Subject: New assembly cell for flexible cables

We make assembly equipment for display factories and sell it through regional dealers, who install and service it. Their customers still plug flexible printed cables into panels by hand. We want an enclosed automation cell built round a delta robot that can tilt and twist its tool as well as move it. We expect to sell 100 a year.

The panels are glass, 75 x 160 x 2 mm and 45 g. They arrive from the customer's line on the right-hand lane and go back on the left-hand one, both at the front. The lanes are 709 mm apart between centres, and carry the panels 1,065 mm above the floor. The cell must take a panel in, push its cable home, shut the connector's latch and send it on, one every 8 seconds.

The robot carries 1 kg. It needs a level working space 250 mm across and 80 mm high, 15 degrees of tilt at the connector, and 0.02 mm repeatability. Dealers' tools fit ISO 9409-1-31.5-4-M5. If the power fails, the robot must stay where it is with its full load, anywhere in its space.

With doors shut and everything that sticks out, the cell may be 1.65 m wide, 1.7 m deep and 2.3 m high, and weigh 1,000 kg. Two people must be able to move it over a level floor. It stands in a static-protected room with 230 V single phase, 2 kW, and air at 5 bar. Guarding follows ISO 10218-2. Operators must see the work from front and rear, and a person who stumbles against the guard (115 J) must not break in.

Parts and labour should stay under 45,000 dollars.

We have machining, sheet-metal, welding and assembly shops. Local suppliers do castings, mouldings, extrusions, heat treatment, coatings, circuit boards and catalogue automation parts.

The designer's answer:

## What the cable job asks

The connector needs a push, then a press on its latch from another angle. The finger's tip is 16 mm from the tool axis and 114 mm below the tool plate. The latch blade's tip is at 88 and 95.5 mm. The blade becomes the lower of the two beyond atan(18.8 / 69) = 15.2 degrees, measured from the edge of the finger's 0.3 mm heel, so the robot tilts 17 degrees for the latch.

Three loads size the rest: 1 kg on a fast platform, a 115 J blow on the guard, and the cell's own weight on its wheels.

## Choosing the layout

| Choice | Taken | Alternative | Why it loses |
|---|---|---|---|
| Tilt and twist | six arms, all motors on the base | three arms, three wrist motors on the platform | at 0.3 kg each, the motors add 0.9 kg to about 1.4 kg of platform, tool and half the rods |
| Arm drives | frameless motor, gears, brake and encoder in our housings | housed 60 mm servo with gearhead | only 102 mm is free along the axis |
| Panel transfer | two carriages on one linear stage | one carriage | it travels 340 + 709 + 369 mm at 500 mm/s, 2.8 s against 0.8 s; the 6.3 s plan becomes 8.3 s |
| Robot support | welded portal, 80 x 4 steel tube | the guard's 40 mm aluminium profile | even a solid 40 mm bar is 16 times less stiff in bending |

A second robot for loading would also keep the pace, but it would press harder on the cost aim.

## Six arms in a small triangle

The arms turn on axes 100 mm from the centre, in three pairs. Arms are 130 mm long and rods 420 mm. With the platform level and 150 mm off centre in any direction, the arms stay between 28 degrees up and 68 down over a height of 100 mm. Their range is 40 up and 70 down. At the latch, tilted 17 degrees, they stand 22 to 59 degrees down.

Each drive points at its neighbour round the corner. The plane between them allows (distance from the centre) x tan 60 along the axis:

- The 66 mm square housing may reach 67 x 1.73 = 116 mm from the pair's middle; it ends at 103.
- The 46 mm brake and its flange may reach 133; they end at 130.5.
- The 30 mm encoder may reach 147; it ends at 144.

So the drive steps down toward its tail. A second encoder reads the arm itself, past the gears. One of its 19-bit counts is 0.0016 mm at the elbow.

## What each axis needs and has

| Axis | Needs | Has |
|---|---|---|
| Arm | (1 + 1.4) kg x (50 + 9.8) m/s² / 6 x 0.13 m = 3.1 N m; about 9 in bursts, estimated with arms and rotors | 0.7 x 10 x 0.94 = 6.6 N m rated, 18 peak; gears bear 20 |
| Carriage | 4.4 kg x 17 m/s² = 75 N in the tightest planned move | 90 N rated, 270 peak |
| Lift | 0.5 kg x (9 + 9.8) m/s² = 9 N | 200 N |
| Conveyor | belt slips at 30 N x 0.025 m = 0.75 N m | 2.7 N m |

A crossed roller bearing, 25 x 41 x 8, carries each arm's overhung load. Peak torque gives 18 / 0.13 = 138 N square to the arm, and up to 200 N in a rod that stands at 44 degrees to it. The 8 x 1 steel rod buckles at about 1,480 N. The stud's 4 mm neck sees 200 N x 6.5 mm / 6.28 mm³ = 207 MPa, or about 290 with the fillet's notch factor of 1.4. Hardened 420 steel yields above 1,300 MPa and bears about 500 in fatigue.

The ball joints are captive: an acetal cup closes round the ball's equator, and a sprung bronze seat takes up wear. Urethane bumpers catch an arm that overruns.

## A stiff core inside a light guard

The portal stands on a 20 mm steel table with a 15 mm aluminium top. Its legs are in the front half, and its top frame reaches 230 mm behind them, which leaves the rear free for the gantry. The robot stands on a 20 mm plate, 762 x 795 mm, and its arms reach down through slots.

The guard has fixed windows front and rear and four switched gates at the sides. The windows are 6 mm polycarbonate, with their top edge 14.5 mm deep in a bar. A 115 J blow should draw that edge in by 9 mm (estimate). Where panels enter, 15 mm stays open above the conveyor bed, and sensors under the nose hold the belt while a hand is there.

Four castors rated 300 kg each carry the cell when its feet are wound up. On a level floor each takes 750 / 4 = 188 kg, or 250 by the castor trade's rule that only three bear. On an uneven one two diagonal castors may take 375 kg each, more than their rating. The manual therefore allows rolling only over level floors, which is what the brief asks.

## Making a hundred a year

At this volume and cost, moulds and casting dies don't pay. Shapes come from plate, sheet, bar, catalogue profile and a few extrusions of our own.

| Pieces | Material | Process and what it asks |
|---|---|---|
| Cabinet and portal frames | S235 tube | sawn and welded; vent holes in closed tubes |
| Doors, cabinet panels | DC01, 1.5 mm | laser and bend; open corners |
| Table | S235, 20 mm | laser-cut, drilled, tapped |
| Top, mounting plate, robot base | 6061 tooling plate | laser-cut, then drilled and reamed |
| Guard members | 6063 slotted profile | sawn; most cores tapped M8 |
| Windows | polycarbonate | routed |
| Arms, sockets, platform | 7075 | milled |
| Drive housings | 6061 | milled; bearing and gear seats bored in one set-up |
| Drive shafts | 42CrMo4 | turned |
| Ball studs | 420 stainless | turned, hardened, ground |
| Nest | dissipative acetal | milled |

In the tool's joints the second dowel sits in a slot that points at the first, so hole pitch can't stop assembly.

The cut edges of the roof, the table and the plates could cut a hand, so all are broken before coating.

Motors, gear sets, brakes, encoders, stage, lifts, conveyor motors, force sensor, camera, ten servo drives and the safety relay are bought.

## Leads that move

Robot leads end in plugs behind the robot, and cables go on down conduits in the rear legs. The tool's air tube and two cables follow one rod, then cross from arm to plate in a free bow 220 mm long; its clips are 150 to 172 mm apart. Each carriage has its own cable chain. The left one's bracket is raised 20 mm and passes 22 mm over the other chain.

## Building and servicing it

Cabinet, table and portal come first, then the nest, the guard's lower band, the conveyors through it and the gantry. The robot is built and calibrated on a stand and lowered in with its plate. The upper guard closes the cell. A failed drive lifts out upward with its arm, once the cover, its plugs, one ball stud and two screws are off; on arm 2 the clip of the tool's leads comes off too.

## Check against the brief

- **Lanes:** met; 709 mm apart, panels at 1,065 mm.
- **8 s cycle:** to be tested; planned moves take 6.3 s, without camera time.
- **1 kg payload:** to be tested. An upright move takes about 9 of the 18 N m, but sideways at the rim acceleration falls to about 20 m/s² (estimates). Such bursts pass the motors' rated 6.6 N m, so the effective torque over a whole cycle has to be worked out.
- **Working space:** met; 300 x 100 mm, level, with the finger's tip 20 to 120 mm over the panel's face, and 253 mm across on the face itself. At 250 the finger reaches down to 1,143 mm above the floor, and the face lies at 1,144. On a nest post 4 mm shorter the face would have only 240 mm.
- **Tilt:** met at the connector toward the latch, 17 degrees. Other directions, and full tilt at the rim, are to be tested.
- **Repeatability:** to be tested.
- **Tool flange:** met at the platform; a dealer's tool goes on there in place of the force sensor, whose lower face has another hole pattern.
- **Holding without power:** met; the brakes hold 1 x 10 = 10 N m at an arm, and the rim with 1 kg and full tilt and twist asks about 6.7 (estimate). Brakes of 0.5 N m would hold only 5.
- **Size:** met; 1,457 mm wide over handle and stop button, about 1,520 deep with the pendant's lead, 2,020 high.
- **Mass:** about 750 kg estimated; to be weighed.
- **Moving by two people:** to be tested.
- **Static protection:** missed at the pickers' cups, the rest to be tested; the nest is dissipative, the belts antistatic, and there is a wrist-strap point. The pickers' cups are still plain silicone and need a dissipative grade.
- **230 V, 2 kW:** to be tested; the supplies are rated 1,500 + 480 W at their outputs, and at about 90% efficiency would draw 2,200 W in full use. The cell's real load must be added up, and the drives' power capped if it passes 2 kW.
- **Air:** to be tested; the regulator is set to 4.5 bar, because the filters before it take a little of a 5 bar supply. The ejectors' grip must be tested at that pressure.
- **ISO 10218-2 and the 115 J blow:** to be tested. The standard's risk assessment and the safety functions' performance levels are still to be drawn up.
- **View:** met at the front, where the line from an eye 1.6 m high and 0.3 m away crosses the glass at 1,434 mm, within its clear 1,148 to 1,915, and runs under the portal's beam; missed at the rear. From an eye 1.6 m high and 0.3 m behind the guard, the line to the panel meets the gantry beam at 1,323 mm, and the beam spans 1,225 to 1,377. The teach pendant, kept at the rear, shows the camera's view instead. Will the buyer accept that? If not, the gantry needs a new layout that keeps its beam out of that line.
- **Cost:** not costed; parts and labour must be priced against the 45,000 dollars before release. Catalogue profile, laser-cut plate and the shared stage serve it.

The model below still has the plain silicone cups, and the beam that hides the panel from the rear. The buyer's answer on that view and the pricing hold up its release.

design.py (build123d, millimetres) builds the pieces and their assembly, and ends with product, the parts list, where each made piece names the folder of its shop programs. Its other words: bodies: what moves as one, the first standing still; joins: how the copies of a body hold; joints: a tree, each at 0 in the pose drawn; stops: copies that meet at the end of a range; loops: pins that close a linkage; couples: gears, screws, belts and cables; cables: drawn only; order: each copy with the way it comes from, and how far; show: about six seconds of the product at work; yearly: how many are made in a year; spec: the ratings, loads, sizes and flows of such a product; drives: what moves each axis; tools: tool points with their payload; tolerances: datums, sizes and fits that matter, by piece. Part 1 of 6:

FILE: design.py
"""Assembly cell with a six-axis parallel robot, a transfer gantry and two conveyors."""

import math
from contextlib import contextmanager
from functools import cache

from build123d import *


# ---- Cabinet and table
CELL_W, CELL_D, CELL_H = 1340, 1200, 2015
FLOOR_GAP, CABINET_TOP = 140, 868
TUBE, TUBE_WALL = 60, 3
PANEL_T, PANEL_FLANGE, PANEL_SCREW_XS = 1.5, 42, (-540, -260, 0, 260, 540)
PANEL_NOTCH_X, PANEL_NOTCH = -180, (60, 4)
FLOOR_T, FLOOR_DROP, PAD_W, PAD_T = 2, 6, 80, 15
RECESS_W, RECESS_H, RECESS_D, AIR_HOLE_AT, AIR_HOLE_D = 400, 300, 80, (120, -122), 20
DOOR_GAP, DOOR_FLANGE, HINGE_D, HINGE_L, HINGE_Z = 3, 20, 12, 70, 255
HANDLE_L, HANDLE_H, HANDLE_PITCH, HANDLE_Y = 130, 30, 116, 45
LOCK_Y, LOCK_Z, LOCK_D, LOCK_FLATS, LOCK_L = 70, 242, 19, 16, 25  # cam lock 19 x 25
KEEPER_L, KEEPER_H, KEEPER_T, MAGNET_Y = 260, 35, 4, 110
DOOR_LIP, DOOR_LIP_L = 24, 520
FOOT_PLATE, FOOT_AT, FOOT_D, CASTOR_AT, CASTOR_HOLES, WHEEL_D, WHEEL_Z = (130, 250, 20), (590, 530), 100, (590, 420), 34, 70, 70
TABLE_T, TOP_PLATE_T = 20, 15
TABLE_TOP = CABINET_TOP + TABLE_T + TOP_PLATE_T
STATION_Y, STATION_SIZE, STATION_NOTCH = -370, (68, 68, 53), (22, 95)  # the stop button beside the infeed, on the table's right edge
CONSOLE_Y, CONSOLE_L, CONSOLE_PITCH = -235, 180, 36  # beside it: start, reset, fault lamp and mode key
PENDANT_X, PENDANT_SIZE, PENDANT_SCREEN, PENDANT_LEAD_D = 200, (250, 190, 45), (155, 90), 8  # on the table's rear edge
CRADLE_DROP, CRADLE_FRONT_H, CRADLE_WALL, HOOK_DROP, HOOK_D, HOOK_L, COIL_D, COIL_TURNS = 90, 50, 2, 150, 30, 60, 300, 4
BACKPLATE_W, BACKPLATE_T, BACKPLATE_X, BACKPLATE_FLANGE = 800, 3, -25, 42
AIR_Y, AIR_Z, AIR_VALVE_X, AIR_FILTER_XS, AIR_SWITCH_X, AIR_REGULATOR_X, AIR_BODY, AIR_CLAMP_W = -560, 380, 322, (381, 440), 478, 517, 46, 9

# ---- Portal
BEAM, BEAM_WALL = 80, 4
LEG_AT_X, LEG_YS, PORTAL_BACK, PORTAL_TOP = 545, (-505, -20), 250, 1683
CROSS_XS, MID_PAD_X, MOUNT_PAD_T, MOUNT_T = (-290, 392), 51, 20, 20
MOUNT_TOP = PORTAL_TOP + MOUNT_PAD_T + MOUNT_T
GUSSET, POST_GUSSET, GUSSET_LAND, GUSSET_T = 88, 56, 14, 10
SHOE, SHOE_BOLTS, CABLE_HOLE, CONDUIT_D = (160, 80, 15), (60, 20), 44, 40
ARM_SLOT, ARM_SLOT_R, MOUNT_DOWEL_HOLE = (215, 140), 168, 8.02
LEAD_BAY, LEAD_BAY_AT = (150, 100), (200.5, 65)  # widens the first slot beside arm 2, for the tool's leads
DATUM_AT, DATUM_SIZE = (92, -520), (56, 30, 18)
CORNER_PAD_T, EYE_HOLE_Y = 30, 260

# ---- Guard
PROFILE_W, SLOT_W, SLOT_LIP, SLOT_ROOM, SLOT_DEPTH, CORE_D = 40, 8.2, 4.5, 20, 12.5, 6.8
BAND_H, MULLION_X = 150, 167
BEAD_H, BEAD_W, GROOVE, BAR_H = 15, 20, 7, 20
WINDOW_GROOVE, BEAD_FOOT = 13, (14, 2.2)
BAR_CORE, BAR_GROOVE, BAR_END_L, BAR_END_GROOVE = 12, 15, 26, 6  # the bar's groove is shallow under its end screws
PANE_T, BAND_T, GROOVE_PLAY, PANE_PLAY, GASKET_SQUEEZE = 6, 5, 0.4, 0.5, 0.2
PANE_SLEEVE_D, PANE_SLEEVE_RIM = 12, (20, 1.5)
ROOF_T, ROOF_BEAM_YS, HANGER_X, HANGER_L = 2, (-190, 190), -380, 280
TOP_HOLE_XS = (-590, -200, 200, 590)
CROSSBAR_Z, GUARD_HINGE_ZS, TALL_HINGE_ZS, GUARD_HINGE_L = 1484, (1000, 1412, 1851), (1020, 1360, 1580, 1860), 50
GUARD_HANDLE_Z, LOW_HANDLE_Z = 1440, 1220
SWITCH_YS, SWITCH_L = (-90, 190), 140
GATE_STOP_Y, GATE_STOP_WS, GATE_STOP_DROP, GATE_STOP_T = -240, (50, 90), 38, 3

# ---- Gantry
GANTRY_L, GANTRY_Z0, GANTRY_Z1, GANTRY_Y0, GANTRY_Y1, LEDGE, LEDGE_T = 1200, 1225, 1377, 270, 342, 30, 14
STAGE_X0, STAGE_X1, STAGE_Z, STAGE_H, STAGE_T, SLIDER_L, SLIDER_T = -590, 500, 1333, 58, 30, 110, 18
STAGE_SCREW_XS, STAGE_SCREW_Z = range(-530, 500, 100), 13.5
STAGE_SHOULDER, STAGE_PIN_X, STAGE_PIN_D = 2, 20, 6
STAGE_HOLE = 6  # wide screw holes, since shoulder and dowel place the stage
CARRIAGE_XS, OVERRUN = (405, -395), 20
CARRIAGE_W, CARRIAGE_T, CARRIAGE_Z0, CARRIAGE_Z1 = 90, 10, 1165, 1525
LIFT_X, LIFT_W, LIFT_Z, LIFT_TABLE_L, LIFT_DOWN, LIFT_UP = 10, 40, 1282, 40, 62, 48
CHAIN_T, CHAIN_W, CHAIN_YS, CHAIN_LOOP_XS, CHAIN_FIXED_XS, ANCHOR_L = 14, 28, (288, 324), (-50, -466), (68, -60), 24
PICK_W, PICK_T, PICK_Z, CUP_YS, CUP_L = 30, 10, 1146, (-30, 30), 20
PICK_TUBE_RISE = 115  # the cups' tubes arch over the bar, with slack for the lift's whole stroke
RISER_H = 20  # under the left carriage's chain bracket, which so passes 22 over the other's chain

# ---- Conveyors and nest
CONVEYOR_XS, CONVEYOR_Z, ROLLER_YS, CONVEYOR_IN = (-340, 369), 1040, (-755, 175), 113
RAIL_W, RAIL_H, RAIL_SLOT_Z, RAIL_SLOT, RAIL_LIP, RAIL_ROOM, RAIL_DEPTH = 20, 60, 20, 6.2, 1.8, 11, 6
BLOCK_T, BLOCK_NOSE, BLOCK_L, TONGUE_L = 25, 30, 75, 32
ROLLER_D, BELT_W, BELT_T, BED_T = 46, 12, 2, 6
STAND_YS, STAND_T, STAND_FLANGE = (-400, 70), 3, 40
WORK_STOP_AT, WORK_STOP_H, WORK_STOP_DS = (50, -610), 76, (11, 17)
BED_GAP, GUIDE_W, GUIDE_YS, GUIDE_PLAY, PART_SENSORS = 22, 12, (-560, -45), 0.5, ((24, 10), (24, -715))
NEST_FLANGE_D, NEST_FLANGE_T = 100, 12
NEST_AT, NEST_SIZE, NEST_TOP, NEST_POST_D, WORK_SIZE = (0, -20), (110, 190, 15), 1144, 60, (75, 160, 2)
NEST_PLAY, NEST_LEAD_IN = 0.3, 0.8
NEST_RING, NEST_GROOVE_W, NEST_GROOVE_DEPTH, NEST_EJECTOR_AT = (55, 140), 3, 1, (0, 110)

# ---- Robot: three pairs of arms
ROBOT_X, ROBOT_Y = 10, -150
PAIRS = (0, 120, 240)  # bearings of the pairs of arms
PIVOT_R = 100
ARM_L, ROD_L = 130, 420
ARM_UP, ARM_DOWN = 40, 70  # the controller's range, from level
BALL_SIDE = 28  # from a pair's middle plane to its balls
PLATFORM_R, PLATFORM_T, LUG_HALF, LUG_END = 48, 12, 15, 56
PLATFORM_AT = (-22, ROBOT_Y, 1310)
BASE_T, BASE_SIDE, BASE_CORNER = 12, 134, 195  # thickness; from the centre to the long and the short sides
BASE_NOTCH_R = 50
BASE_BOLT_R, BASE_BOLT_SIDE, BASE_DOWEL_R = 172, 24, 140
BASE_WINDOW_D = 40
COVER_T, COVER_SIDE, COVER_CORNER, COVER_H = 1.5, 138, 199, 64
COVER_SLOT_HALF, COVER_SLOT_R = 28, 50
COVER_RELIEF, COVER_SEAM = 3, 1
VENT_SIZE, VENT_SIDES, VENT_DROPS = (8, 3), (37, 48), (11, 36)

# ---- Arm drive: places along its axis, from the pair's middle plane
DRIVE_W, DRIVE_CHAMFER, TIE_AT = 66, 3, 26.5
ARM_Z, HUB_Z, FRONT_Z, CROSS_Z, RING_Z, SPIGOT_Z, MOTOR_Z = 3, 17, 19, 28, 36, 54, 56
NOSE_Z, WALL_Z, STACK_Z, TAIL_Z, PLATE_Z, BRAKE_Z, ENCODER_Z, SHAFT_END_Z = 58, 63, 70, 94, 96, 103, 128, 132
SEAL_D, SEAL_BORE, SEAL_W = 42, 32, 4  # lip seal 32 x 42 x 4
SEAL_CONE_L = 4
CROSS_D, CROSS_BORE, CROSS_W, CROSS_MID = 41, 25, 8, 33  # crossed roller bearing 25 x 41 x 8
NIP = 0.15  # its seats are this much shorter than its rings, which may be 0.075 under size, so that both are always clamped
WAVE_D, WAVE_BORE, WAVE_T, WAVE_H = 18.6, 15.3, 0.25, 1  # wave washer, 1.9 high when free
MODULE, SUN_TEETH, PLANET_TEETH, RING_TEETH = 0.4, 12, 48, 108  # sun and ring together have a multiple of three, so three planets mesh evenly spaced
RATIO, SUN_D, PLANET_D = 1 + RING_TEETH // SUN_TEETH, MODULE * SUN_TEETH, MODULE * PLANET_TEETH
RING_D, RING_PCD, RING_THREAD_L, RING_SCREW_SUNK = 58, 51, 9, 3.5
SUN_SHANK, SUN_FLAT, SET_SCREW_Z = 6, 2.5, 65.5
HUB_D, HUB_PCD, HUB_PILOT, HUB_PILOT_DEPTH = 34, 18, 10, 5
ARM_TIP_D, ARM_TIP_T, ARM_WEB = 14, 12, 3
STATOR_D, STATOR_BORE, STATOR_RIM, STACK_L, WINDING_L, ROTOR_BORE, AIR_GAP = 60, 43, 1.8, 14, 4.5, 33, 0.6
STATOR_SEAT = STATOR_D + 0.05  # glue gap
BRAKE_D, BRAKE_PCD, BRAKE_BORE, BRAKE_HUB_L, KEY_W, KEY_L, KEY_DEPTH = 46, 40, 6, 8, 2, 8, 1.2
SLEEVE_D, SLEEVE_SUNK, BRAKE_RECESS_D, BRAKE_RECESS_DEPTH = 4.98, 2, 29, 1  # these centre the brake on the end plate, and the encoder on the brake
ENCODER_D, ENCODER_FLANGE_T, ENCODER_BOARD_Z, ENCODER_END_Z = 30, 2.5, 138, 144
ARM_BOSS_D, SCALE_D, READER_R, READER_W, READER_T, READER_GAP = 30, 44, 27.5, 26, 8, 0.4  # the encoder that reads the arm itself
LEAD_R, LEAD_D, LEAD_BORE, LEAD_HOLE = 26, 4.5, 5, 6  # the motor's lead is four single cores of 1 mm2, each 1.85 across
FOOT_Z, FOOT_SCREW_Y, FOOT_DOWEL_Y = 32, 23, 12
COVER_SCREW_Z = 35

# ---- End stops, under each pair of arms
SPUR_L, SPUR_W, SPUR_T, SPUR_HEAD_L = 56, 12, 7, 16  # behind an arm's hub
BUMPER_D, BUMPER_STUD_L, BUMPER_L, SPUR_BUMPER_L = 15, 6, 25, 15
BUMPER_LEVER, BUMPER_ASIDE, BUMPER_TILT = 72, 13, 75  # the face that an arm meets at 76 degrees down
SPUR_TILT = ARM_UP + 3
STOP_BLOCK_W, STOP_BLOCK_T, STOP_BLOCK_BACK, STOP_BLOCK_KNEE, STOP_BLOCK_NOSE, STOP_SCREW_X = 36, 25, -66, -34, (-10, -58), -52

# ---- The tool's leads, from arm 2 to the mounting plate
HORN_X, HORN_H, HORN_W, HORN_T, HORN_SCREW_Y = 83, 42, 12, 4, 5
CLIP_D, CLIP_W, CLIP_T, CLIP_SCREW_X = 10, 10, 1.2, 13
LEAD_POST_AT, LEAD_POST_L, LEAD_POST_STUD = (205, 50), 60, 8
BUNDLE, BOW = ((-3, 0), (0.6, -2.5), (0.6, 2.5)), (117, 64, 100)  # the three leads in a clip; the top of their bow, from the pair's axis
ROUND_SPACER_D, ROUND_SPACER_L = 10, 20

# ---- Ball joint and rod
BALL_D, BALL_FLAT, NECK_D, NECK_R, COLLAR_D, COLLAR_AF, STUD_THREAD_L = 10, 0.2, 4, 1.2, 8, 7, 10
EYE_D, EYE_FRONT, EYE_BACK, EYE_MOUTH = 18, 4, 12, 11
LINER_D, LINER_PRESS, LINER_FRONT, LINER_BACK, BALL_PLAY = 12.5, 0.05, 2, -5.5, 0.02
PLUG_D, PLUG_THREAD_L = 14, 4
BALL_SEAT_D, BALL_SEAT_FRONT, BALL_SEAT_BACK, BALL_SEAT_HOLE, BALL_SEAT_LIFT = 9.92, -2.6, -6, 3, 0.2
SPRING_D, SPRING_WIRE, SPRING_COILS, SPRING_FREE, SPRING_L = 5, 0.7, 3, 7.5, 5  # 25 N
SHANK_W, SHANK_L = 8, 24
ROD_D, ROD_WALL, SPIGOT_START, SPIGOT_COLLAR, TUBE_START = 8, 1, 15, 32, 35
ROD_PLUG_D, PLUG_L, RELIEF_D, RELIEF_L = ROD_D - 2 * ROD_WALL - 0.1, 6, 3.8, 2

# ---- Tool, from the platform's underside
FLANGE_PCD, FLANGE_RECESS, FLANGE_PIN = 31.5, 20, 5  # ISO 9409-1-31.5-4-M5
SENSOR_D, SENSOR_T, SENSOR_PCD = 48, 14, 38
TOOL_X0, TOOL_X1, TOOL_W, TOOL_T = -55, 74, 60, 12
CAMERA_SIZE, CAMERA_AT, LENS_D, LENS_L = (60, 44, 30), (10, -12), 27, 42
LEG_T, LEG_W, LEG_L = 14, 30, 84
FINGER_X, TOOL_DROP, BLADE_T = 16, 114, 1.5
HEEL_L, HEEL_H = 2, 0.3
ARCH_R, ARCH_W, ARCH_T = 50, 16, 10
JUNCTION_XS, JUNCTION_YS, JUNCTION_H, JUNCTION_PORT_XS, TRUNK_X = (5, 53), (14, 30), 14, (14, 26, 38), 48

# ---- Connectors on the mounting plate, behind the robot
ANGLE_Y, ANGLE_XS, ANGLE_W, ANGLE_T, SOCKET_Z = 185, (-240, 320), 40, 5, 22
DRIVE_SOCKET_XS, SOCKET_PAIR, TOOL_SOCKET_XS = {5: -200, 4: -120, 3: -40, 2: 40, 1: 200, 6: 280}, 36, (96, 120, 144)
CONNECTORS = {"Power": (20, 23, 26, 50), "Signal": (16, 12, 15, 43), "Pendant": (20, 23, 26, 50), "Network": (16, 12, 15, 43)}  # thread in the angle, coupling thread, the plug's diameter and length
SOCKET_TAIL, SOCKET_COLLAR_T, SOCKET_NOSE, COUPLING_L, SOCKET_NUT_T = 10, 3, 13, 8, 4
PLUG_Z = SOCKET_NOSE - COUPLING_L

# ---- Standard parts
PITCH = {2: 0.4, 3: 0.5, 4: 0.7, 5: 0.8, 6: 1, 8: 1.25, 10: 1.5, 12: 1.75, 16: 2}
CLEAR = {3: 3.4, 4: 4.5, 5: 5.5, 6: 6.6, 8: 9, 10: 11}
CAP_HEAD = {3: (5.5, 2.5), 4: (7, 3), 5: (8.5, 4), 6: (10, 5), 8: (13, 6), 10: (16, 8)}  # ISO 4762: head, key
COUNTERBORE = {3: 6.5, 4: 8, 5: 10, 6: 11, 8: 15, 10: 18}
BUTTON_HEAD = {3: (5.7, 1.65, 2), 4: (7.6, 2.2, 2.5), 5: (9.5, 2.75, 3), 6: (10.5, 3.3, 4), 8: (14, 4.4, 5)}  # ISO 7380: head, height, key
SUNK_HEAD = 2.24  # ISO 10642: head to shank
NUT = {5: (8, 4.7)}  # ISO 4032: flats, height
THIN_NUT = {5: (8, 2.7), 12: (18, 6), 16: (24, 8)}  # ISO 4035
RIVET_HOLE, RIVET_HEAD_T, RIVET_THREAD = 7, 1, (-4.3, -9.8)  # blind rivet nut M5, as set
BEARINGS = {6800: (10, 19, 5, 12.9), 6801: (12, 21, 5, 14.9), 6001: (12, 28, 8, 17.1)}  # bore, outside, width, inner ring
LEAD_IN = 0.5
SPRING_PIN_D, SPRING_PIN_L, SPRING_PIN_WALL, SPRING_PIN_CHAMFER, SPRING_PIN_SLIT = 3, 12, 0.6, 0.6, 0.36  # ISO 8752, as fitted
PIN_SLOT_PLAY, PIN_SLOT_TRAVEL, PIN_SLOT_DEPTH, PIN_SLOT_PLACE = 0.03, 1, 7.5, 0.015  # a locating slot: wider and longer than its pin, deep, and each flank's tolerance

LOW = (Align.CENTER, Align.CENTER, Align.MIN)
HIGH = (Align.CENTER, Align.CENTER, Align.MAX)
X, Y, Z = Vector(1, 0, 0), Vector(0, 1, 0), Vector(0, 0, 1)
ORIGIN = [(0, 0)]


# ======== Features that many pieces share


def polar(r, angle):
    return (r * math.cos(math.radians(angle)), r * math.sin(math.radians(angle)))


def turned(point, angle):
    return tuple(Vector(point).rotate(Axis.Z, angle))[:2]


def circle_of(pcd, count, first=0):
    return [polar(pcd / 2, first + 360 * k / count) for k in range(count)]


def grid(xs, ys):
    return [(x, y) for x in xs for y in ys]


def shifted(points, by):
    return [(x + by[0], y + by[1]) for x, y in points]


def both(value, about=0):
    return (about - value, about + value)


def level(z):
    """A face that looks up, at that height."""
    return Plane.XY.offset(z)


def under(z):
    """A face that looks down, at that height; its y runs against the piece's."""
    return Plane((0, 0, z), X, -Z)


def flipped(points):
    """The same places, as seen on a face that looks down."""
    return [(x, -y) for x, y in points]


def holes(face, points, d, depth, lead_in=0):
    """Holes into a face. A thread is drawn at its major diameter."""
    with Locations(face), Locations(*points):
        Cylinder(d / 2, depth, align=HIGH, mode=Mode.SUBTRACT)
        if lead_in:
            Cone(d / 2, d / 2 + lead_in, lead_in, align=HIGH, mode=Mode.SUBTRACT)


def counterbores(face, points, size, through, sunk):
    holes(face, points, CLEAR[size], through)
    holes(face, points, COUNTERBORE[size], sunk)


def countersinks(face, points, size, through):
    holes(face, points, CLEAR[size], through, (SUNK_HEAD * size - CLEAR[size]) / 2)


def pin_slot(face, first, second, d, depth=PIN_SLOT_DEPTH):
    """The slot for a joint's second pin points at what locates it first: it clocks the joint, whatever the distance between the two. Gives its mouth, length, width and depth."""
    start, middle = (face.from_local_coords(point) for point in (first, second))
    return Plane(middle, middle - start, face.z_dir), d + PIN_SLOT_TRAVEL, d + PIN_SLOT_PLAY, depth


def cut_slots(*slots):
    for mouth, length, width, depth in slots:
        with BuildSketch(mouth) as outline:
            SlotOverall(length, width)
        extrude(outline.sketch, -depth, mode=Mode.SUBTRACT)


def flanks(*slots):
    """The flanks of locating slots, as the product's tolerances list them."""
    return {"features": [{"at": tuple(mouth.from_local_coords((0, y, -depth / 2))), "place": PIN_SLOT_PLACE} for mouth, _, width, depth in slots for y in both(width / 2)]}


def rounds(face, points, d, height):
    with Locations(face), Locations(*points):
        Cylinder(d / 2, height, align=LOW)


def block(xs, ys, zs, mode=Mode.ADD):
    """A block between two values of each coordinate."""
    with Locations((sum(xs) / 2, sum(ys) / 2, sum(zs) / 2)):
        Box(abs(xs[1] - xs[0]), abs(ys[1] - ys[0]), abs(zs[1] - zs[0]), mode=mode)


def half_section(*corners):
    """Sketch for a revolve about z, through corners (diameter, z) or (diameter, z, chamfer)."""
    spots, outline = [Vector(c[0] / 2, 0, c[1]) for c in corners], []
    for k, corner in enumerate(corners):
        neighbours = (spots[k - 1], spots[(k + 1) % len(spots)])
        outline += [spots[k] + (n - spots[k]).normalized() * corner[2] for n in neighbours] if len(corner) > 2 else [spots[k]]
    return Face(Wire.make_polygon(outline))


def ring_section(d, bore, z0, z1):
    return half_section((bore, z0), (d, z0), (d, z1), (bore, z1))


def female(d, face, points, depth, pitch=None):
    """Tapped holes, as the product lists them."""
    return [{"male": False, "d": d, "pitch": pitch or PITCH[d], "from": tuple(face.from_local_coords((x, y, 0))), "to": tuple(face.from_local_coords((x, y, -depth)))} for x, y in points]


def male(d, z0, z1, pitch=None):
    return [{"male": True, "d": d, "pitch": pitch or PITCH[d], "from": (0, 0, z0), "to": (0, 0, z1)}]


# ======== Standard parts


@cache
def make_cap_screw(size, length):
    head, key = CAP_HEAD[size]
    with BuildPart() as screw:
        revolve(half_section((0, -length), (size, -length, size / 8), (size, 0), (head, 0), (head, size, size / 10), (0, size)), Axis.Z)
        with BuildSketch(level(size)):
            RegularPolygon(key / 2, 6, major_radius=False)
        extrude(amount=-size / 2, mode=Mode.SUBTRACT)
    return screw.part


@cache
def make_button_screw(size, length):
    head, height, key = BUTTON_HEAD[size]
    with BuildPart() as screw:
        revolve(half_section((0, -length), (size, -length, size / 8), (size, 0), (head, 0), (head, 0.15 * height), (0.8 * head, 0.6 * height), (1.25 * key, height), (0, height)), Axis.Z)
        with BuildSketch(level(height)):
            RegularPolygon(key / 2, 6, major_radius=False)
        extrude(amount=-0.6 * height, mode=Mode.SUBTRACT)
    return screw.part


@cache
def make_sunk_screw(size, length):
    head = SUNK_HEAD * size
    with BuildPart() as screw:
        revolve(half_section((0, -length), (size, -length, size / 8), (size, (size - head) / 2), (head, 0), (0, 0)), Axis.Z)
        with BuildSketch():
            RegularPolygon(0.3 * size, 6, major_radius=False)
        extrude(amount=-size / 2, mode=Mode.SUBTRACT)
    return screw.part


@cache
def make_set_screw(size, length):
    with BuildPart() as screw:
        revolve(half_section((0, -length), (size, -length, size / 8), (size, 0), (0, 0)), Axis.Z)
        with BuildSketch():
            RegularPolygon(size / 4, 6, major_radius=False)
        extrude(amount=-size / 2, mode=Mode.SUBTRACT)
    return screw.part


@cache
def make_rivet_nut():
    neck, end = RIVET_THREAD
    body = RIVET_HOLE + 0.04  # swollen into its hole; the collar that folds out behind the wall is left off
    with BuildPart() as nut:
        revolve(half_section((5, end), (body, end, 0.4), (body, 0), (11, 0), (11, RIVET_HEAD_T), (5.6, RIVET_HEAD_T), (5.6, neck), (5, neck)), Axis.Z)
    return nut.part


@cache
def make_nut(size, flats, height):
    with BuildPart() as nut:
        with BuildSketch():
            RegularPolygon(flats / 2, 6, major_radius=False)
            Circle(size / 2, mode=Mode.SUBTRACT)
        extrude(amount=height)
    return nut.part


@cache
def make_dowel(d, length):
    with BuildPart() as dowel:
        revolve(half_section((0, 0), (d, 0, d / 10), (d, length, d / 10), (0, length)), Axis.Z)
    return dowel.part


@cache
def make_spring_pin():
    """Its slit faces x."""
    bore, tip = SPRING_PIN_D - 2 * SPRING_PIN_WALL, SPRING_PIN_D - SPRING_PIN_WALL
    with BuildPart() as pin:
        revolve(half_section((bore, 0), (tip, 0), (SPRING_PIN_D, SPRING_PIN_CHAMFER), (SPRING_PIN_D, SPRING_PIN_L - SPRING_PIN_CHAMFER), (tip, SPRING_PIN_L), (bore, SPRING_PIN_L)), Axis.Z)
        block((0, SPRING_PIN_D), both(SPRING_PIN_SLIT / 2), (0, SPRING_PIN_L), Mode.SUBTRACT)
    return pin.part


@cache
def make_bearing_inner(number):
    bore, _, width, ring = BEARINGS[number]
    with BuildPart() as inner:
        revolve(ring_section(ring, bore, 0, width), Axis.Z)
    return inner.part


@cache
def make_bearing_outer(number):
    """The outer ring with balls and shields, which stand back from the faces."""
    _, outside, width, ring = BEARINGS[number]
    gap, rim = ring + 0.1, (ring + 2 * outside) / 3
    with BuildPart() as outer:
        revolve(half_section((gap, 0.3), (rim, 0.3), (rim, 0), (outside, 0), (outside, width), (rim, width), (rim, width - 0.3), (gap, width - 0.3)), Axis.Z)
    return outer.part


# ======== Arm drive: z runs along its axis, x points up

TIES = grid(both(TIE_AT), both(TIE_AT))
RING_SCREWS, RING_DOWELS = circle_of(RING_PCD, 4, 45), circle_of(RING_PCD, 2, 90)
READER_SCREWS, READER_PINS = grid(both(5), [READER_R]), grid(both(10), [READER_R])
SCALE_Z, READER_Z = ARM_Z + ARM_TIP_T, FRONT_Z - READER_T
HUB_SCREWS = circle_of(HUB_PCD, 4, 45)
HUB_PIN = [(HUB_PCD / 2, 0)]
HORN_SCREWS = grid([HORN_X], both(HORN_SCREW_Y))
READER_OUTLET_R = DRIVE_W / 2 + 2.5
SEAT_Z = RING_Z - NIP
BRAKE_SCREWS = circle_of(BRAKE_PCD, 3, 180)
DRIVE_FOOT = Plane((-DRIVE_W / 2, 0, FOOT_Z), Y, -X)
DRIVE_TOP = Plane((DRIVE_W / 2, 0, COVER_SCREW_Z), Y, X)
FOOT_SCREWS, FOOT_DOWELS = grid(both(FOOT_SCREW_Y), [0]), grid(both(FOOT_DOWEL_Y), [0])
FOOT_SLOT = pin_slot(DRIVE_FOOT, *FOOT_DOWELS, 4)
SLEEVE_SLOTS = [pin_slot(level(BRAKE_Z), *ORIGIN, at, SLEEVE_D, SLEEVE_SUNK) for at in BRAKE_SCREWS]


def drive_outline(z):
    with BuildSketch(level(z)) as outline:
        Rectangle(DRIVE_W, DRIVE_W)
        chamfer(outline.vertices(), DRIVE_CHAMFER)
    return outline.sketch


@cache
def make_gear_housing():
    with BuildPart() as housing:
        extrude(drive_outline(FRONT_Z), MOTOR_Z - FRONT_Z)
        holes(level(MOTOR_Z), ORIGIN, RING_D, MOTOR_Z - SEAT_Z, LEAD_IN)
        holes(level(SEAT_Z), ORIGIN, CROSS_D, SEAT_Z - CROSS_Z, LEAD_IN)
        holes(level(CROSS_Z), ORIGIN, CROSS_D - 5, CROSS_Z - FRONT_Z)
        holes(under(FRONT_Z), ORIGIN, SEAL_D, SEAL_W, LEAD_IN)
        holes(level(MOTOR_Z), TIES, 4, 13)
        counterbores(under(FRONT_Z), RING_SCREWS, 3, SEAT_Z - FRONT_Z, RING_SCREW_SUNK)
        holes(level(SEAT_Z), RING_DOWELS, 3, 7)
        for points, d, depth in ((READER_SCREWS, 3, 8), (READER_PINS, 2, 4)):
            holes(under(FRONT_Z), points + flipped(points), d, depth)  # for a left or a right drive
        holes(DRIVE_FOOT, FOOT_SCREWS, 5, 12.5)
        holes(DRIVE_FOOT, FOOT_DOWELS[:1], 4, 7)
        cut_slots(FOOT_SLOT)
        holes(DRIVE_TOP, FOOT_SCREWS, 4, 9)
    return housing.part


@cache
def make_motor_housing():
    with BuildPart() as housing:
        extrude(drive_outline(MOTOR_Z), PLATE_Z - MOTOR_Z)
        revolve(half_section((0, SPIGOT_Z + 0.2), (RING_D - 0.03, SPIGOT_Z + 0.2, LEAD_IN), (RING_D - 0.03, MOTOR_Z), (0, MOTOR_Z)), Axis.Z)
        holes(level(PLATE_Z), ORIGIN, STATOR_SEAT, PLATE_Z - STACK_Z, LEAD_IN)
        holes(level(STACK_Z), ORIGIN, STATOR_D - 2 * STATOR_RIM, STACK_Z - WALL_Z)
        holes(level(WALL_Z), ORIGIN, BEARINGS[6801][1], WALL_Z - NOSE_Z, LEAD_IN)
        holes(level(NOSE_Z), ORIGIN, 18, NOSE_Z - SPIGOT_Z)
        holes(level(PLATE_Z), TIES, CLEAR[4], PLATE_Z - MOTOR_Z)
    return housing.part


@cache
def make_end_plate():
    """Carries the rotor's rear bearing; the brake disc rubs on its back. Three radial slots centre the brake by its sleeves."""
    _, seat, width, _ = BEARINGS[6800]
    with BuildPart() as plate:
        extrude(drive_outline(PLATE_Z), BRAKE_Z - PLATE_Z)
        revolve(half_section((0, TAIL_Z), (STATOR_D + 0.02, TAIL_Z, LEAD_IN), (STATOR_D + 0.02, PLATE_Z), (0, PLATE_Z)), Axis.Z)
        holes(under(TAIL_Z), ORIGIN, seat, width + WAVE_H, LEAD_IN)
        for points, d in ((ORIGIN, 16), (TIES, CLEAR[4]), (BRAKE_SCREWS, 3), ([(LEAD_R, 0)], LEAD_HOLE)):
            holes(level(BRAKE_Z), points, d, BRAKE_Z - TAIL_Z)
        cut_slots(*SLEEVE_SLOTS)
    return plate.part


@cache
def make_lead_sleeve():
    """Keeps the motor's cores off the steel of the end plate."""
    with BuildPart() as sleeve:
        outside, rim = LEAD_HOLE + 0.1, LEAD_HOLE + 2
        revolve(half_section((LEAD_BORE, TAIL_Z), (outside, TAIL_Z), (outside, BRAKE_Z), (rim, BRAKE_Z), (rim, BRAKE_Z + 1), (LEAD_BORE, BRAKE_Z + 1)), Axis.Z)
    return sleeve.part


def wave_edge(d):
    rise = (WAVE_H - WAVE_T) / 2
    return Edge.make_spline([(*polar(d / 2, angle), rise * (1 + math.cos(math.radians(3 * angle)))) for angle in range(0, 360, 10)], periodic=True)


@cache
def make_wave_washer():
    """Presses the rotor's two bearings toward each other with 25 N, and takes up the housing's growth."""
    with BuildPart() as washer:
        extrude(Face.make_surface_from_curves(wave_edge(WAVE_BORE), wave_edge(WAVE_D)), WAVE_T, Z)
    return washer.part


@cache
def make_output_shaft():
    """Goes in bearing end first: a cone of 20 degrees opens the seal's lip."""
    shoulder = CROSS_BORE + 4
    with BuildPart() as shaft:
        revolve(half_section((0, HUB_Z - 4), (HUB_PILOT - 0.02, HUB_Z - 4, LEAD_IN), (HUB_PILOT - 0.02, HUB_Z), (SEAL_BORE, HUB_Z, 1), (SEAL_BORE, CROSS_Z - SEAL_CONE_L),
                             (shoulder, CROSS_Z), (CROSS_BORE, CROSS_Z), (CROSS_BORE, SEAT_Z, LEAD_IN), (0, SEAT_Z)), Axis.Z)
        holes(level(SEAT_Z), ORIGIN, HUB_PILOT, HUB_PILOT_DEPTH, LEAD_IN)
        holes(level(SEAT_Z), HUB_SCREWS, CLEAR[4], SEAT_Z - HUB_Z)
        holes(level(SEAT_Z), HUB_PIN, 3, SEAT_Z - HUB_Z)  # a pin at each end drives from the carrier to the arm
    return shaft.part


@cache
def make_rotor_shaft():
    nose, tail, seat = BEARINGS[6801][0], BEARINGS[6800][0], ROTOR_BORE - 0.03
    tail_end = TAIL_Z + BEARINGS[6800][2]
    with BuildPart() as shaft:
        revolve(half_section((0, NOSE_Z - 1), (nose, NOSE_Z - 1, LEAD_IN), (nose, WALL_Z), (nose + 2.5, WALL_Z), (nose + 2.5, STACK_Z - 2), (ROTOR_BORE + 2, STACK_Z - 2), (ROTOR_BORE + 2, STACK_Z),
                             (seat, STACK_Z), (seat, STACK_Z + STACK_L, LEAD_IN), (tail + 2.5, STACK_Z + STACK_L), (tail + 2.5, TAIL_Z), (tail, TAIL_Z), (tail, tail_end + 2, LEAD_IN),
                             (BRAKE_BORE - 0.02, tail_end + 2), (BRAKE_BORE - 0.02, SHAFT_END_Z, 0.3), (0, SHAFT_END_Z)), Axis.Z)
        holes(under(NOSE_Z - 1), ORIGIN, SUN_SHANK, 13, LEAD_IN)
        holes(level(SHAFT_END_Z), ORIGIN, 3, 9)
        holes(Plane((nose, 0, SET_SCREW_Z), Z, X), ORIGIN, 3, nose)
        with BuildSketch(Plane((BRAKE_BORE / 2, 0, BRAKE_Z + KEY_L / 2), Z, X)):
            SlotOverall(KEY_L, KEY_W)  # keyway DIN 6885
        extrude(amount=-KEY_DEPTH, mode=Mode.SUBTRACT)
    return shaft.part


@cache
def make_arm():
    """An I-section between the hub and the boss for the ball stud; x points to the elbow. The spur is its upper stop, and is thinned to pass the encoder's reader."""
    tip_z = ARM_Z + ARM_TIP_T
    with BuildPart() as arm:
        with BuildSketch(level(ARM_Z)) as outline:
            lean = math.degrees(math.acos((HUB_D - ARM_TIP_D) / 2 / ARM_L))
            (hub_x, hub_y), (tip_x, tip_y) = polar(HUB_D / 2, lean), polar(ARM_TIP_D / 2, lean)
            Polygon((hub_x, -hub_y), (ARM_L + tip_x, -tip_y), (ARM_L + tip_x, tip_y), (hub_x, hub_y), align=None)
            Circle(HUB_D / 2)
            with Locations((ARM_L, 0)):
                Circle(ARM_TIP_D / 2)
            Rectangle(SPUR_L, SPUR_W, align=(Align.MAX, Align.CENTER))
            fillet([v for v in outline.vertices() if -SPUR_L < v.X < 0 and abs(abs(v.Y) - SPUR_W / 2) < 0.01], 6)
            fillet(outline.vertices().group_by(Axis.X)[0], 1)
        extrude(amount=ARM_TIP_T)
        with BuildSketch(level(ARM_Z + SPUR_T)):
            Rectangle(SPUR_L - SPUR_HEAD_L, 2 * SPUR_W, align=(Align.MAX, Align.CENTER))
            Circle(HUB_D / 2, mode=Mode.SUBTRACT)
        extrude(amount=ARM_TIP_T, mode=Mode.SUBTRACT)
        rounds(level(tip_z), ORIGIN, ARM_BOSS_D, HUB_Z - tip_z)
        with BuildSketch() as pocket:
            Polygon((22, -12), (ARM_L - 14, -5), (ARM_L - 14, 5), (22, 12), align=None)
            with Locations((HORN_X, 0)):
                Rectangle(HORN_W, HUB_D, mode=Mode.SUBTRACT)  # a rib for the lead horn
            fillet(pocket.vertices(), 3.5)
        depth = (ARM_TIP_T - ARM_WEB) / 2
        for z in (ARM_Z, tip_z - depth):
            extrude(Pos(0, 0, z) * pocket.sketch, depth, mode=Mode.SUBTRACT)
        holes(level(HUB_Z), ORIGIN, HUB_PILOT, HUB_PILOT_DEPTH, LEAD_IN)
        holes(level(HUB_Z), HUB_PIN, 3, HUB_Z - ARM_Z)
        counterbores(under(ARM_Z), HUB_SCREWS, 4, HUB_Z - ARM_Z, 4.5)
        holes(level(tip_z), [(ARM_L, 0)], 5, ARM_TIP_T)
        holes(level(tip_z), HORN_SCREWS, 4, ARM_TIP_T)
    return arm.part


@cache
def make_lip_seal():
    with BuildPart() as seal:
        revolve(half_section((SEAL_D, 0), (SEAL_D, SEAL_W), (SEAL_D - 2, SEAL_W), (SEAL_D - 2, 1), (SEAL_BORE + 3, 1), (SEAL_BORE + 2, 3), (SEAL_BORE, 2.5), (SEAL_BORE + 1.5, 0)), Axis.Z)
    return seal.part


@cache
def make_crossed_roller_inner():
    with BuildPart() as ring:
        revolve(half_section((CROSS_BORE, 0), (CROSS_MID - 2, 0), (CROSS_MID - 2, 2), (CROSS_MID + 2, CROSS_W / 2), (CROSS_MID - 2, CROSS_W - 2), (CROSS_MID - 2, CROSS_W), (CROSS_BORE, CROSS_W)), Axis.Z)
    return ring.part


@cache
def make_crossed_roller_outer():
    bore = CROSS_MID + 0.1
    with BuildPart() as ring:
        revolve(half_section((bore - 2, 0), (CROSS_D, 0), (CROSS_D, CROSS_W), (bore - 2, CROSS_W), (bore - 2, CROSS_W - 2), (bore + 2, CROSS_W / 2), (bore - 2, 2)), Axis.Z)
    return ring.part


CARRIER_Z, GEARS_Z = RING_Z + 3.5, RING_Z + 9


@cache
def make_ring_gear():
    """Its front wall clamps the crossed roller bearing's outer ring. Screws and spring pins enter from the front and end short of the teeth; the pins take the torque."""
    pitch = MODULE * RING_TEETH
    with BuildPart() as ring:
        revolve(half_section((CROSS_D - 5, RING_Z), (RING_D - 0.03, RING_Z, LEAD_IN), (RING_D - 0.03, SPIGOT_Z), (pitch, SPIGOT_Z), (pitch, RING_Z + 3), (CROSS_D - 5, RING_Z + 3)), Axis.Z)
        holes(under(RING_Z), RING_SCREWS, 3, RING_THREAD_L)
        holes(under(RING_Z), RING_DOWELS, 3, 7, 0.3)
    return ring.part


@cache
def make_planet_carrier():
    """With its three planets, drawn at their pitch circles; its hub clamps the bearing's inner ring."""
    with BuildPart() as carrier:
        revolve(half_section((0, RING_Z - 3), (HUB_PILOT - 0.02, RING_Z - 3, LEAD_IN), (HUB_PILOT - 0.02, RING_Z), (CROSS_BORE + 4, RING_Z), (CROSS_BORE + 4, CARRIER_Z), (40, CARRIER_Z), (40, GEARS_Z - 1), (0, GEARS_Z - 1)), Axis.Z)
        holes(under(RING_Z), HUB_SCREWS, 4, GEARS_Z - 1 - RING_Z)
        holes(under(RING_Z), HUB_PIN, 3, 6)
        planets = circle_of(SUN_D + PLANET_D, 3)
        rounds(level(GEARS_Z - 1), planets, 6, SPIGOT_Z - GEARS_Z + 0.5)
        rounds(level(GEARS_Z), planets, PLANET_D - 0.2, SPIGOT_Z - GEARS_Z - 1)
    return carrier.part


@cache
def make_sun_gear():
    """Bonded into the rotor shaft, and driven by a set screw on its flat."""
    shank, end = SUN_SHANK - 0.02, SET_SCREW_Z + 3
    with BuildPart() as sun:
        revolve(half_section((0, GEARS_Z), (SUN_D, GEARS_Z, 0.3), (SUN_D, SPIGOT_Z + 1), (9, SPIGOT_Z + 1), (9, NOSE_Z - 1), (shank, NOSE_Z - 1), (shank, end, LEAD_IN), (0, end)), Axis.Z)
        block((SUN_FLAT, shank), both(shank), (SET_SCREW_Z - 2, end), Mode.SUBTRACT)
    return sun.part


@cache
def make_stator():
    with BuildPart() as stack:
        revolve(ring_section(STATOR_D, STATOR_BORE, 0, STACK_L), Axis.Z)
    return stack.part


@cache
def make_windings():
    outside, inside = STATOR_D - 2 * STATOR_RIM - 2, STATOR_BORE + 1
    with BuildPart() as windings:
        revolve(half_section((inside, 0), (outside, 0), (outside, WINDING_L, 1), (inside, WINDING_L, 1)), Axis.Z)
    return windings.part


@cache
def make_rotor():
    with BuildPart() as rotor:
        revolve(ring_section(STATOR_BORE - 2 * AIR_GAP, ROTOR_BORE, 0, STACK_L), Axis.Z)
    return rotor.part


@cache
def make_brake_body():
    """Coil, armature plate and three spacer sleeves."""
    length = ENCODER_Z - BRAKE_Z
    with BuildPart() as brake:
        revolve(half_section((12, 4.05), (BRAKE_D, 4.05), (BRAKE_D, 6.5), (BRAKE_D - 3, 6.5), (BRAKE_D - 3, 7), (BRAKE_D, 7), (BRAKE_D, length, 0.5), (12, length)), Axis.Z)
        rounds(level(-SLEEVE_SUNK), BRAKE_SCREWS, SLEEVE_D, SLEEVE_SUNK + 5)
        holes(level(length), BRAKE_SCREWS, 3.2, length + SLEEVE_SUNK)
        holes(level(length), ORIGIN, BRAKE_RECESS_D, BRAKE_RECESS_DEPTH)
    return brake.part


@cache
def make_brake_disc():
    with BuildPart() as disc:
        revolve(half_section((BRAKE_BORE, 0.05), (34, 0.05), (34, 4), (10.5, 4), (10.5, BRAKE_HUB_L), (BRAKE_BORE, BRAKE_HUB_L)), Axis.Z)
        block((0, BRAKE_BORE / 2 + 1), both(KEY_W / 2), (0, BRAKE_HUB_L), Mode.SUBTRACT)
    return disc.part


@cache
def make_key():
    with BuildPart() as key:
        with BuildSketch(Plane((0, 0, KEY_L / 2), Z, X)):
            SlotOverall(KEY_L, KEY_W)
        extrude(amount=KEY_W)
    return key.part


@cache
def make_encoder_carrier():
    with BuildPart() as carrier:
        top, pilot, tip = ENCODER_Z + ENCODER_FLANGE_T, BRAKE_RECESS_D - 0.02, ENCODER_Z - BRAKE_RECESS_DEPTH + 0.1
        revolve(half_section((ENCODER_D - 5, tip), (pilot, tip, 0.3), (pilot, ENCODER_Z), (BRAKE_D, ENCODER_Z), (BRAKE_D, top), (ENCODER_D, top), (ENCODER_D, ENCODER_BOARD_Z), (ENCODER_D - 5, ENCODER_BOARD_Z)), Axis.Z)
        holes(level(top), BRAKE_SCREWS, CLEAR[3], ENCODER_FLANGE_T)
    return carrier.part


@cache
def make_encoder_board():
    with BuildPart() as board:
        rounds(level(ENCODER_BOARD_Z), ORIGIN, ENCODER_D, 1.2)
        block((6, 11), both(2.5), (ENCODER_BOARD_Z - 2.5, ENCODER_BOARD_Z))  # reading head
        block(both(4), both(4), (ENCODER_BOARD_Z + 1.2, ENCODER_BOARD_Z + 2.2))
    return board.part


@cache
def make_encoder_cap():
    z = ENCODER_BOARD_Z + 1.2
    with BuildPart() as cap:
        revolve(half_section((ENCODER_D - 3, z), (ENCODER_D, z), (ENCODER_D, ENCODER_END_Z, 1), (0, ENCODER_END_Z), (0, ENCODER_END_Z - 1.5), (ENCODER_D - 3, ENCODER_END_Z - 1.5)), Axis.Z)
    return cap.part


@cache
def make_encoder_disc():
    z = SHAFT_END_Z
    with BuildPart() as disc:
        revolve(half_section((BRAKE_BORE, z - 3), (9, z - 3), (9, z + 1), (22, z + 1), (22, z + 2), (CLEAR[3], z + 2), (CLEAR[3], z), (BRAKE_BORE, z)), Axis.Z)
    return disc.part


@cache
def make_arm_scale():
    """Magnetic ring on the arm's boss: the drive closes its position loop on it, past the gears' play and wind-up."""
    with BuildPart() as scale:
        revolve(ring_section(SCALE_D, ARM_BOSS_D + 0.04, SCALE_Z, HUB_Z), Axis.Z)
    return scale.part

@cache
def make_arm_reader():
    """Stands on the gear housing, behind the hub; its nose reaches in front of the scale."""
    inner = SCALE_D / 2 + 1
    with BuildPart() as reader:
        block(both(READER_W / 2), (inner, DRIVE_W / 2 - 0.5), (READER_Z, FRONT_Z))
        block(both(6), (HUB_D / 2 + 0.6, inner), (READER_Z, SCALE_Z - READER_GAP))
        block(both(2.5), (inner, READER_OUTLET_R + 2.5), (READER_Z, FRONT_Z))  # its lead leaves along the housing, out of the spur's way
        rounds(level(FRONT_Z), READER_PINS, 1.98, 3)
        counterbores(under(READER_Z), flipped(READER_SCREWS), 3, READER_T, 3.5)
    return reader.part


# ======== End stops: the origin lies on a pair's axis, x points outward and y up
# The controller stops the arms inside their range, and a drive that trips or loses its supply brakes through its resistors until the brake has set.
# Behind that the bumpers take an arm at full speed: 3.3 J in 10 mm and 8 degrees going down, 3.5 J in 7 mm and 9 degrees going up.


def stop_face(lever, aside, tilt):
    """A face for two bumpers, so far along and below a line through the axis that is tilted up."""
    return Plane((*turned((lever, -aside), tilt), 0), Z, (*turned((0, 1), tilt), 0))


BUMPER_FACE = stop_face(BUMPER_LEVER, BUMPER_ASIDE + BUMPER_L, -BUMPER_TILT)
SPUR_BUMPER_FACE = stop_face(SPUR_HEAD_L / 2 - SPUR_L, SPUR_W / 2 + SPUR_BUMPER_L, SPUR_TILT)
BUMPERS = grid(both(ARM_Z + ARM_TIP_T / 2), [0])
STOP_BLOCK_TOP = -DRIVE_W / 2 - BASE_T - MOUNT_T
STOP_BLOCK_FOOT = Plane((STOP_SCREW_X, STOP_BLOCK_TOP - STOP_BLOCK_T, 0), Z, -Y)


@cache
def make_stop_block():
    """Hangs under the mounting plate and reaches up into its slot."""
    low, high = (BUMPER_FACE.from_local_coords((0, y)) for y in (9, -14))
    front, back = (SPUR_BUMPER_FACE.from_local_coords((0, y)) for y in (9, -9))
    bottom, knee = STOP_BLOCK_FOOT.origin.Y, (STOP_BLOCK_KNEE, STOP_BLOCK_TOP)
    with BuildPart() as stop:
        with BuildSketch() as outline:
            Polygon((STOP_BLOCK_BACK, STOP_BLOCK_TOP), (STOP_BLOCK_BACK, bottom), (low.X - 2, bottom), low, high, STOP_BLOCK_NOSE, front, back, knee, align=None)
            fillet([outline.vertices().sort_by_distance(corner)[0] for corner in (high, knee)], 6.5)
        extrude(amount=STOP_BLOCK_W / 2, both=True)
        for face in (BUMPER_FACE, SPUR_BUMPER_FACE):
            holes(face, BUMPERS, 4, BUMPER_STUD_L + 3)
        holes(STOP_BLOCK_FOOT, BUMPERS, CLEAR[6], STOP_BLOCK_T)
    return stop.part


@cache
def make_bumper(length):
    with BuildPart() as bumper:
        revolve(half_section((0, -BUMPER_STUD_L), (4, -BUMPER_STUD_L, LEAD_IN), (4, 0), (BUMPER_D, 0), (BUMPER_D, length, LEAD_IN), (0, length)), Axis.Z)
    return bumper.part


# ======== What holds the tool's leads


@cache
def make_lead_horn():
    """Stands up from arm 2, so that the leads leave the arm above the mounting plate. It is drawn in the arm's frame."""
    with BuildPart() as horn:
        with BuildSketch(), Locations((HORN_X, -(HORN_H + HORN_SCREW_Y) / 2 + HORN_SCREW_Y)):
            SlotCenterToCenter(HORN_H + HORN_SCREW_Y, HORN_W, rotation=90)
        extrude(amount=HORN_T)
        holes(level(HORN_T), HORN_SCREWS, CLEAR[4], HORN_T)
        holes(level(HORN_T), [(HORN_X, -HORN_H)], 5, HORN_T)
    return horn.part


CLIP_EYE = Vector(-CLIP_SCREW_X, 0, CLIP_D / 2 + CLIP_T)


@cache
def make_lead_clip():
    """P-clip, screwed shut; the leads run along y."""
    with BuildPart() as clip:
        with BuildSketch(Plane.XZ):
            with Locations((CLIP_EYE.X, 0)):
                Rectangle(CLIP_SCREW_X + CLIP_W / 2, 2 * CLIP_T, align=(Align.MIN, Align.MIN))
            with Locations((CLIP_EYE.X, CLIP_EYE.Z)):
                Circle(CLIP_D / 2 + CLIP_T)
                Circle(CLIP_D / 2, mode=Mode.SUBTRACT)
        extrude(amount=CLIP_W / 2, both=True)
        holes(level(2 * CLIP_T), ORIGIN, 5.3, 2 * CLIP_T)
    return clip.part


@cache
def make_round_spacer():
    with BuildPart() as spacer:
        revolve(ring_section(ROUND_SPACER_D, 5.3, 0, ROUND_SPACER_L), Axis.Z)
    return spacer.part


@cache
def make_lead_post():
    with BuildPart() as post:
        with BuildSketch():
            RegularPolygon(5, 6, major_radius=False)
        extrude(amount=LEAD_POST_L)
        rounds(under(0), ORIGIN, 5, LEAD_POST_STUD)
        holes(level(LEAD_POST_L), ORIGIN, 5, 12)
    return post.part


# ======== Ball joint: the ball's centre is the origin, the stud points along z, the rod along x

STUD_SEAT = BALL_SIDE - ARM_Z - ARM_TIP_T
STUD_END = STUD_SEAT + STUD_THREAD_L


@cache
def make_ball_stud():
    with BuildPart() as stud:
        Sphere(BALL_D / 2)
        block(both(BALL_D), both(BALL_D), (-BALL_D, BALL_FLAT - BALL_D / 2), Mode.SUBTRACT)
        revolve(half_section((0, 0), (NECK_D, 0), (NECK_D, STUD_SEAT - 6), (COLLAR_D, STUD_SEAT - 4), (COLLAR_D, STUD_SEAT), (RELIEF_D, STUD_SEAT), (RELIEF_D, STUD_SEAT + RELIEF_L), (5, STUD_SEAT + RELIEF_L),
                             (5, STUD_END, 0.6), (0, STUD_END)), Axis.Z)
        fillet(stud.edges().filter_by(GeomType.CIRCLE).filter_by(lambda e: abs(e.radius - NECK_D / 2) < 0.01), NECK_R)
        for side in (-1, 1):
            block((side * COLLAR_AF / 2, side * COLLAR_D), both(COLLAR_D), (STUD_SEAT - 6, STUD_SEAT), Mode.SUBTRACT)  # spanner flats
    return stud.part


@cache
def make_socket():
    with BuildPart() as socket:
        with BuildSketch(level(-EYE_FRONT)) as outline:
            Circle(EYE_D / 2)
            Rectangle(SHANK_L, SHANK_W, align=(Align.MIN, Align.CENTER))
            fillet([v for v in outline.vertices() if 0 < v.X < EYE_D / 2 and abs(v.Y) > 1], 5)
        extrude(amount=2 * EYE_FRONT)
        rounds(level(-EYE_BACK), ORIGIN, EYE_D, EYE_BACK - EYE_FRONT)
        holes(level(EYE_FRONT), ORIGIN, EYE_MOUTH, EYE_FRONT + EYE_BACK, 1)
        holes(under(-EYE_BACK), ORIGIN, LINER_D, EYE_BACK + LINER_FRONT)
        holes(under(-EYE_BACK), ORIGIN, PLUG_D, PLUG_THREAD_L + 2)
        holes(Plane.YZ.offset(SHANK_L), ORIGIN, 5, 13)
    return socket.part


@cache
def make_liner():
    """A cup that is pressed into the socket, up to its shoulder. The press shuts its bore on the ball, so that the joint has no play along the rod."""
    outside, bore = LINER_D + LINER_PRESS, BALL_D + 2 * BALL_PLAY
    with BuildPart() as liner:
        revolve(half_section((0, LINER_BACK), (outside, LINER_BACK), (outside, LINER_FRONT, 0.3), (0, LINER_FRONT)), Axis.Z)
        Sphere(bore / 2, mode=Mode.SUBTRACT)
        holes(under(LINER_BACK), ORIGIN, bore, -LINER_BACK, 0.3)
    return liner.part


@cache
def make_ball_seat():
    """Slides in the liner; the spring pushes it and the ball into the liner's front, and so takes up wear."""
    d, mouth = BALL_SEAT_D, 2 * ((BALL_D / 2 + BALL_PLAY) * math.sqrt(2) + BALL_SEAT_FRONT)
    with BuildPart() as seat:
        revolve(half_section((0, BALL_SEAT_BACK), (d, BALL_SEAT_BACK, 0.3), (d, BALL_SEAT_FRONT, 0.3), (0, BALL_SEAT_FRONT)), Axis.Z)
        holes(level(BALL_SEAT_FRONT), ORIGIN, BALL_SEAT_HOLE, BALL_SEAT_FRONT - BALL_SEAT_BACK, (mouth - BALL_SEAT_HOLE) / 2)
    return seat.part


@cache
def make_seat_spring():
    with BuildPart() as spring:
        revolve(ring_section(SPRING_D, SPRING_D - 2 * SPRING_WIRE, 0, SPRING_L), Axis.Z)
    return spring.part


PLUG_NOSE, PLUG_POCKET_D = BALL_SEAT_BACK - BALL_SEAT_LIFT, SPRING_D + 0.5


@cache
def make_socket_plug():
    """Shuts in the spring and a fill of grease. It is screwed against the seat and backed off a fifth of a turn, with thread lock."""
    thread_end = PLUG_THREAD_L - EYE_BACK
    with BuildPart() as plug:
        revolve(half_section((0, -EYE_BACK), (PLUG_D, -EYE_BACK, 0.5), (PLUG_D, thread_end, 0.5), (LINER_D - 0.4, thread_end), (LINER_D - 0.4, PLUG_NOSE), (0, PLUG_NOSE)), Axis.Z)
        holes(level(PLUG_NOSE), ORIGIN, PLUG_POCKET_D, SPRING_L - BALL_SEAT_LIFT)
        holes(under(-EYE_BACK), circle_of(9, 2), 2, 2)  # for a pin spanner
    return plug.part


@cache
def make_rod_spigot():
    with BuildPart() as spigot:
        revolve(half_section((0, SPIGOT_START), (5, SPIGOT_START, 0.6), (5, SPIGOT_COLLAR - RELIEF_L), (RELIEF_D, SPIGOT_COLLAR - RELIEF_L), (RELIEF_D, SPIGOT_COLLAR), (ROD_D, SPIGOT_COLLAR, 0.5), (ROD_D, TUBE_START),
                             (ROD_PLUG_D, TUBE_START), (ROD_PLUG_D, TUBE_START + PLUG_L, LEAD_IN), (0, TUBE_START + PLUG_L)), Axis.Z)
    return spigot.part


@cache
def make_rod_tube():
    with BuildPart() as tube:
        with BuildSketch(level(TUBE_START)):
            Circle(ROD_D / 2)
            Circle(ROD_D / 2 - ROD_WALL, mode=Mode.SUBTRACT)
        extrude(amount=ROD_L - 2 * TUBE_START)
    return tube.part


# ======== Robot base, cover and platform


def in_pairs(points, shift=0):
    """Points given as (radial, sideways) of one pair, for all three."""
    return [turned(p, bearing + shift) for bearing in PAIRS for p in points]


def cut_triangle(side, corner):
    """Corners of a triangle with cut tips, from the distances of its long and short sides."""
    half = (corner - side / 2) / math.cos(math.radians(30))
    return in_pairs([(side, -half), (side, half)])


DRIVE_SCREWS = in_pairs(grid(both(FOOT_SCREW_Y, PIVOT_R), both(FOOT_Z)))
DRIVE_DOWELS = in_pairs(grid(both(FOOT_DOWEL_Y, PIVOT_R), both(FOOT_Z)))
BASE_BOLTS = in_pairs(grid([BASE_BOLT_R], both(BASE_BOLT_SIDE)), 60)
BASE_DOWELS = [polar(BASE_DOWEL_R, 60), polar(BASE_DOWEL_R, 180)]
COVER_SCREWS = in_pairs(grid([PIVOT_R + FOOT_SCREW_Y], both(COVER_SCREW_Z)))
STOP_SCREWS = in_pairs([(PIVOT_R + STOP_SCREW_X, side) for side, _ in BUMPERS])


@cache
def make_robot_base():
    with BuildPart() as base:
        with BuildSketch() as outline:
            Polygon(*cut_triangle(BASE_SIDE, BASE_CORNER), align=None)
            with PolarLocations(BASE_NOTCH_R + 50, 3):
                Rectangle(100, 2 * FRONT_Z, mode=Mode.SUBTRACT)  # room for the arms
            fillet([v for v in outline.vertices() if math.hypot(v.X, v.Y) < PIVOT_R], 8)
            Circle(BASE_WINDOW_D / 2, mode=Mode.SUBTRACT)
        extrude(amount=BASE_T)
        counterbores(under(0), flipped(DRIVE_SCREWS), 5, BASE_T, 5.5)
        for points, d in ((DRIVE_DOWELS, 4), (BASE_BOLTS, 10), (BASE_DOWELS, 8)):
            holes(level(BASE_T), points, d, BASE_T)
    return base.part


def flange(edge, t, leg, radius=None):
    """Sketch of a flange bent up through a right angle. In the plane edge, x points out of the sheet, y up from its underside, and the origin lies under the flange's outer face."""
    r = radius or t
    with BuildSketch(edge) as section:
        with Locations((-r - t, r + t)):
            Circle(r + t)
            Circle(r, mode=Mode.SUBTRACT)
            Rectangle(r + t, r + t, align=(Align.MIN, Align.MAX), mode=Mode.INTERSECT)
        with Locations((-t, r + t)):
            Rectangle(t, leg - r - t, align=(Align.MIN, Align.MIN))
    return section.sketch


def bend_up(start, end, t, leg):
    """A flange along the outer line from start to end, on a sheet that lies to the left of it, on z = 0."""
    run = Vector(end) - Vector(start)
    extrude(flange(Plane(Vector(end), run.cross(Z), -run), t, leg), run.length)


COVER_HALF = (COVER_CORNER - COVER_SIDE / 2) / math.cos(math.radians(30))
COVER_TIP_HALF = (COVER_SIDE - COVER_CORNER / 2) / math.cos(math.radians(30))
COVER_LONG = [((COVER_SIDE, COVER_RELIEF - COVER_HALF), (COVER_SIDE, -COVER_SLOT_HALF)), ((COVER_SIDE, COVER_SLOT_HALF), (COVER_SIDE, COVER_HALF - COVER_RELIEF))]
COVER_SHORT = ((COVER_CORNER, COVER_RELIEF - COVER_TIP_HALF), (COVER_CORNER, COVER_TIP_HALF - COVER_RELIEF))
COVER_SHORT_H = COVER_H - 12
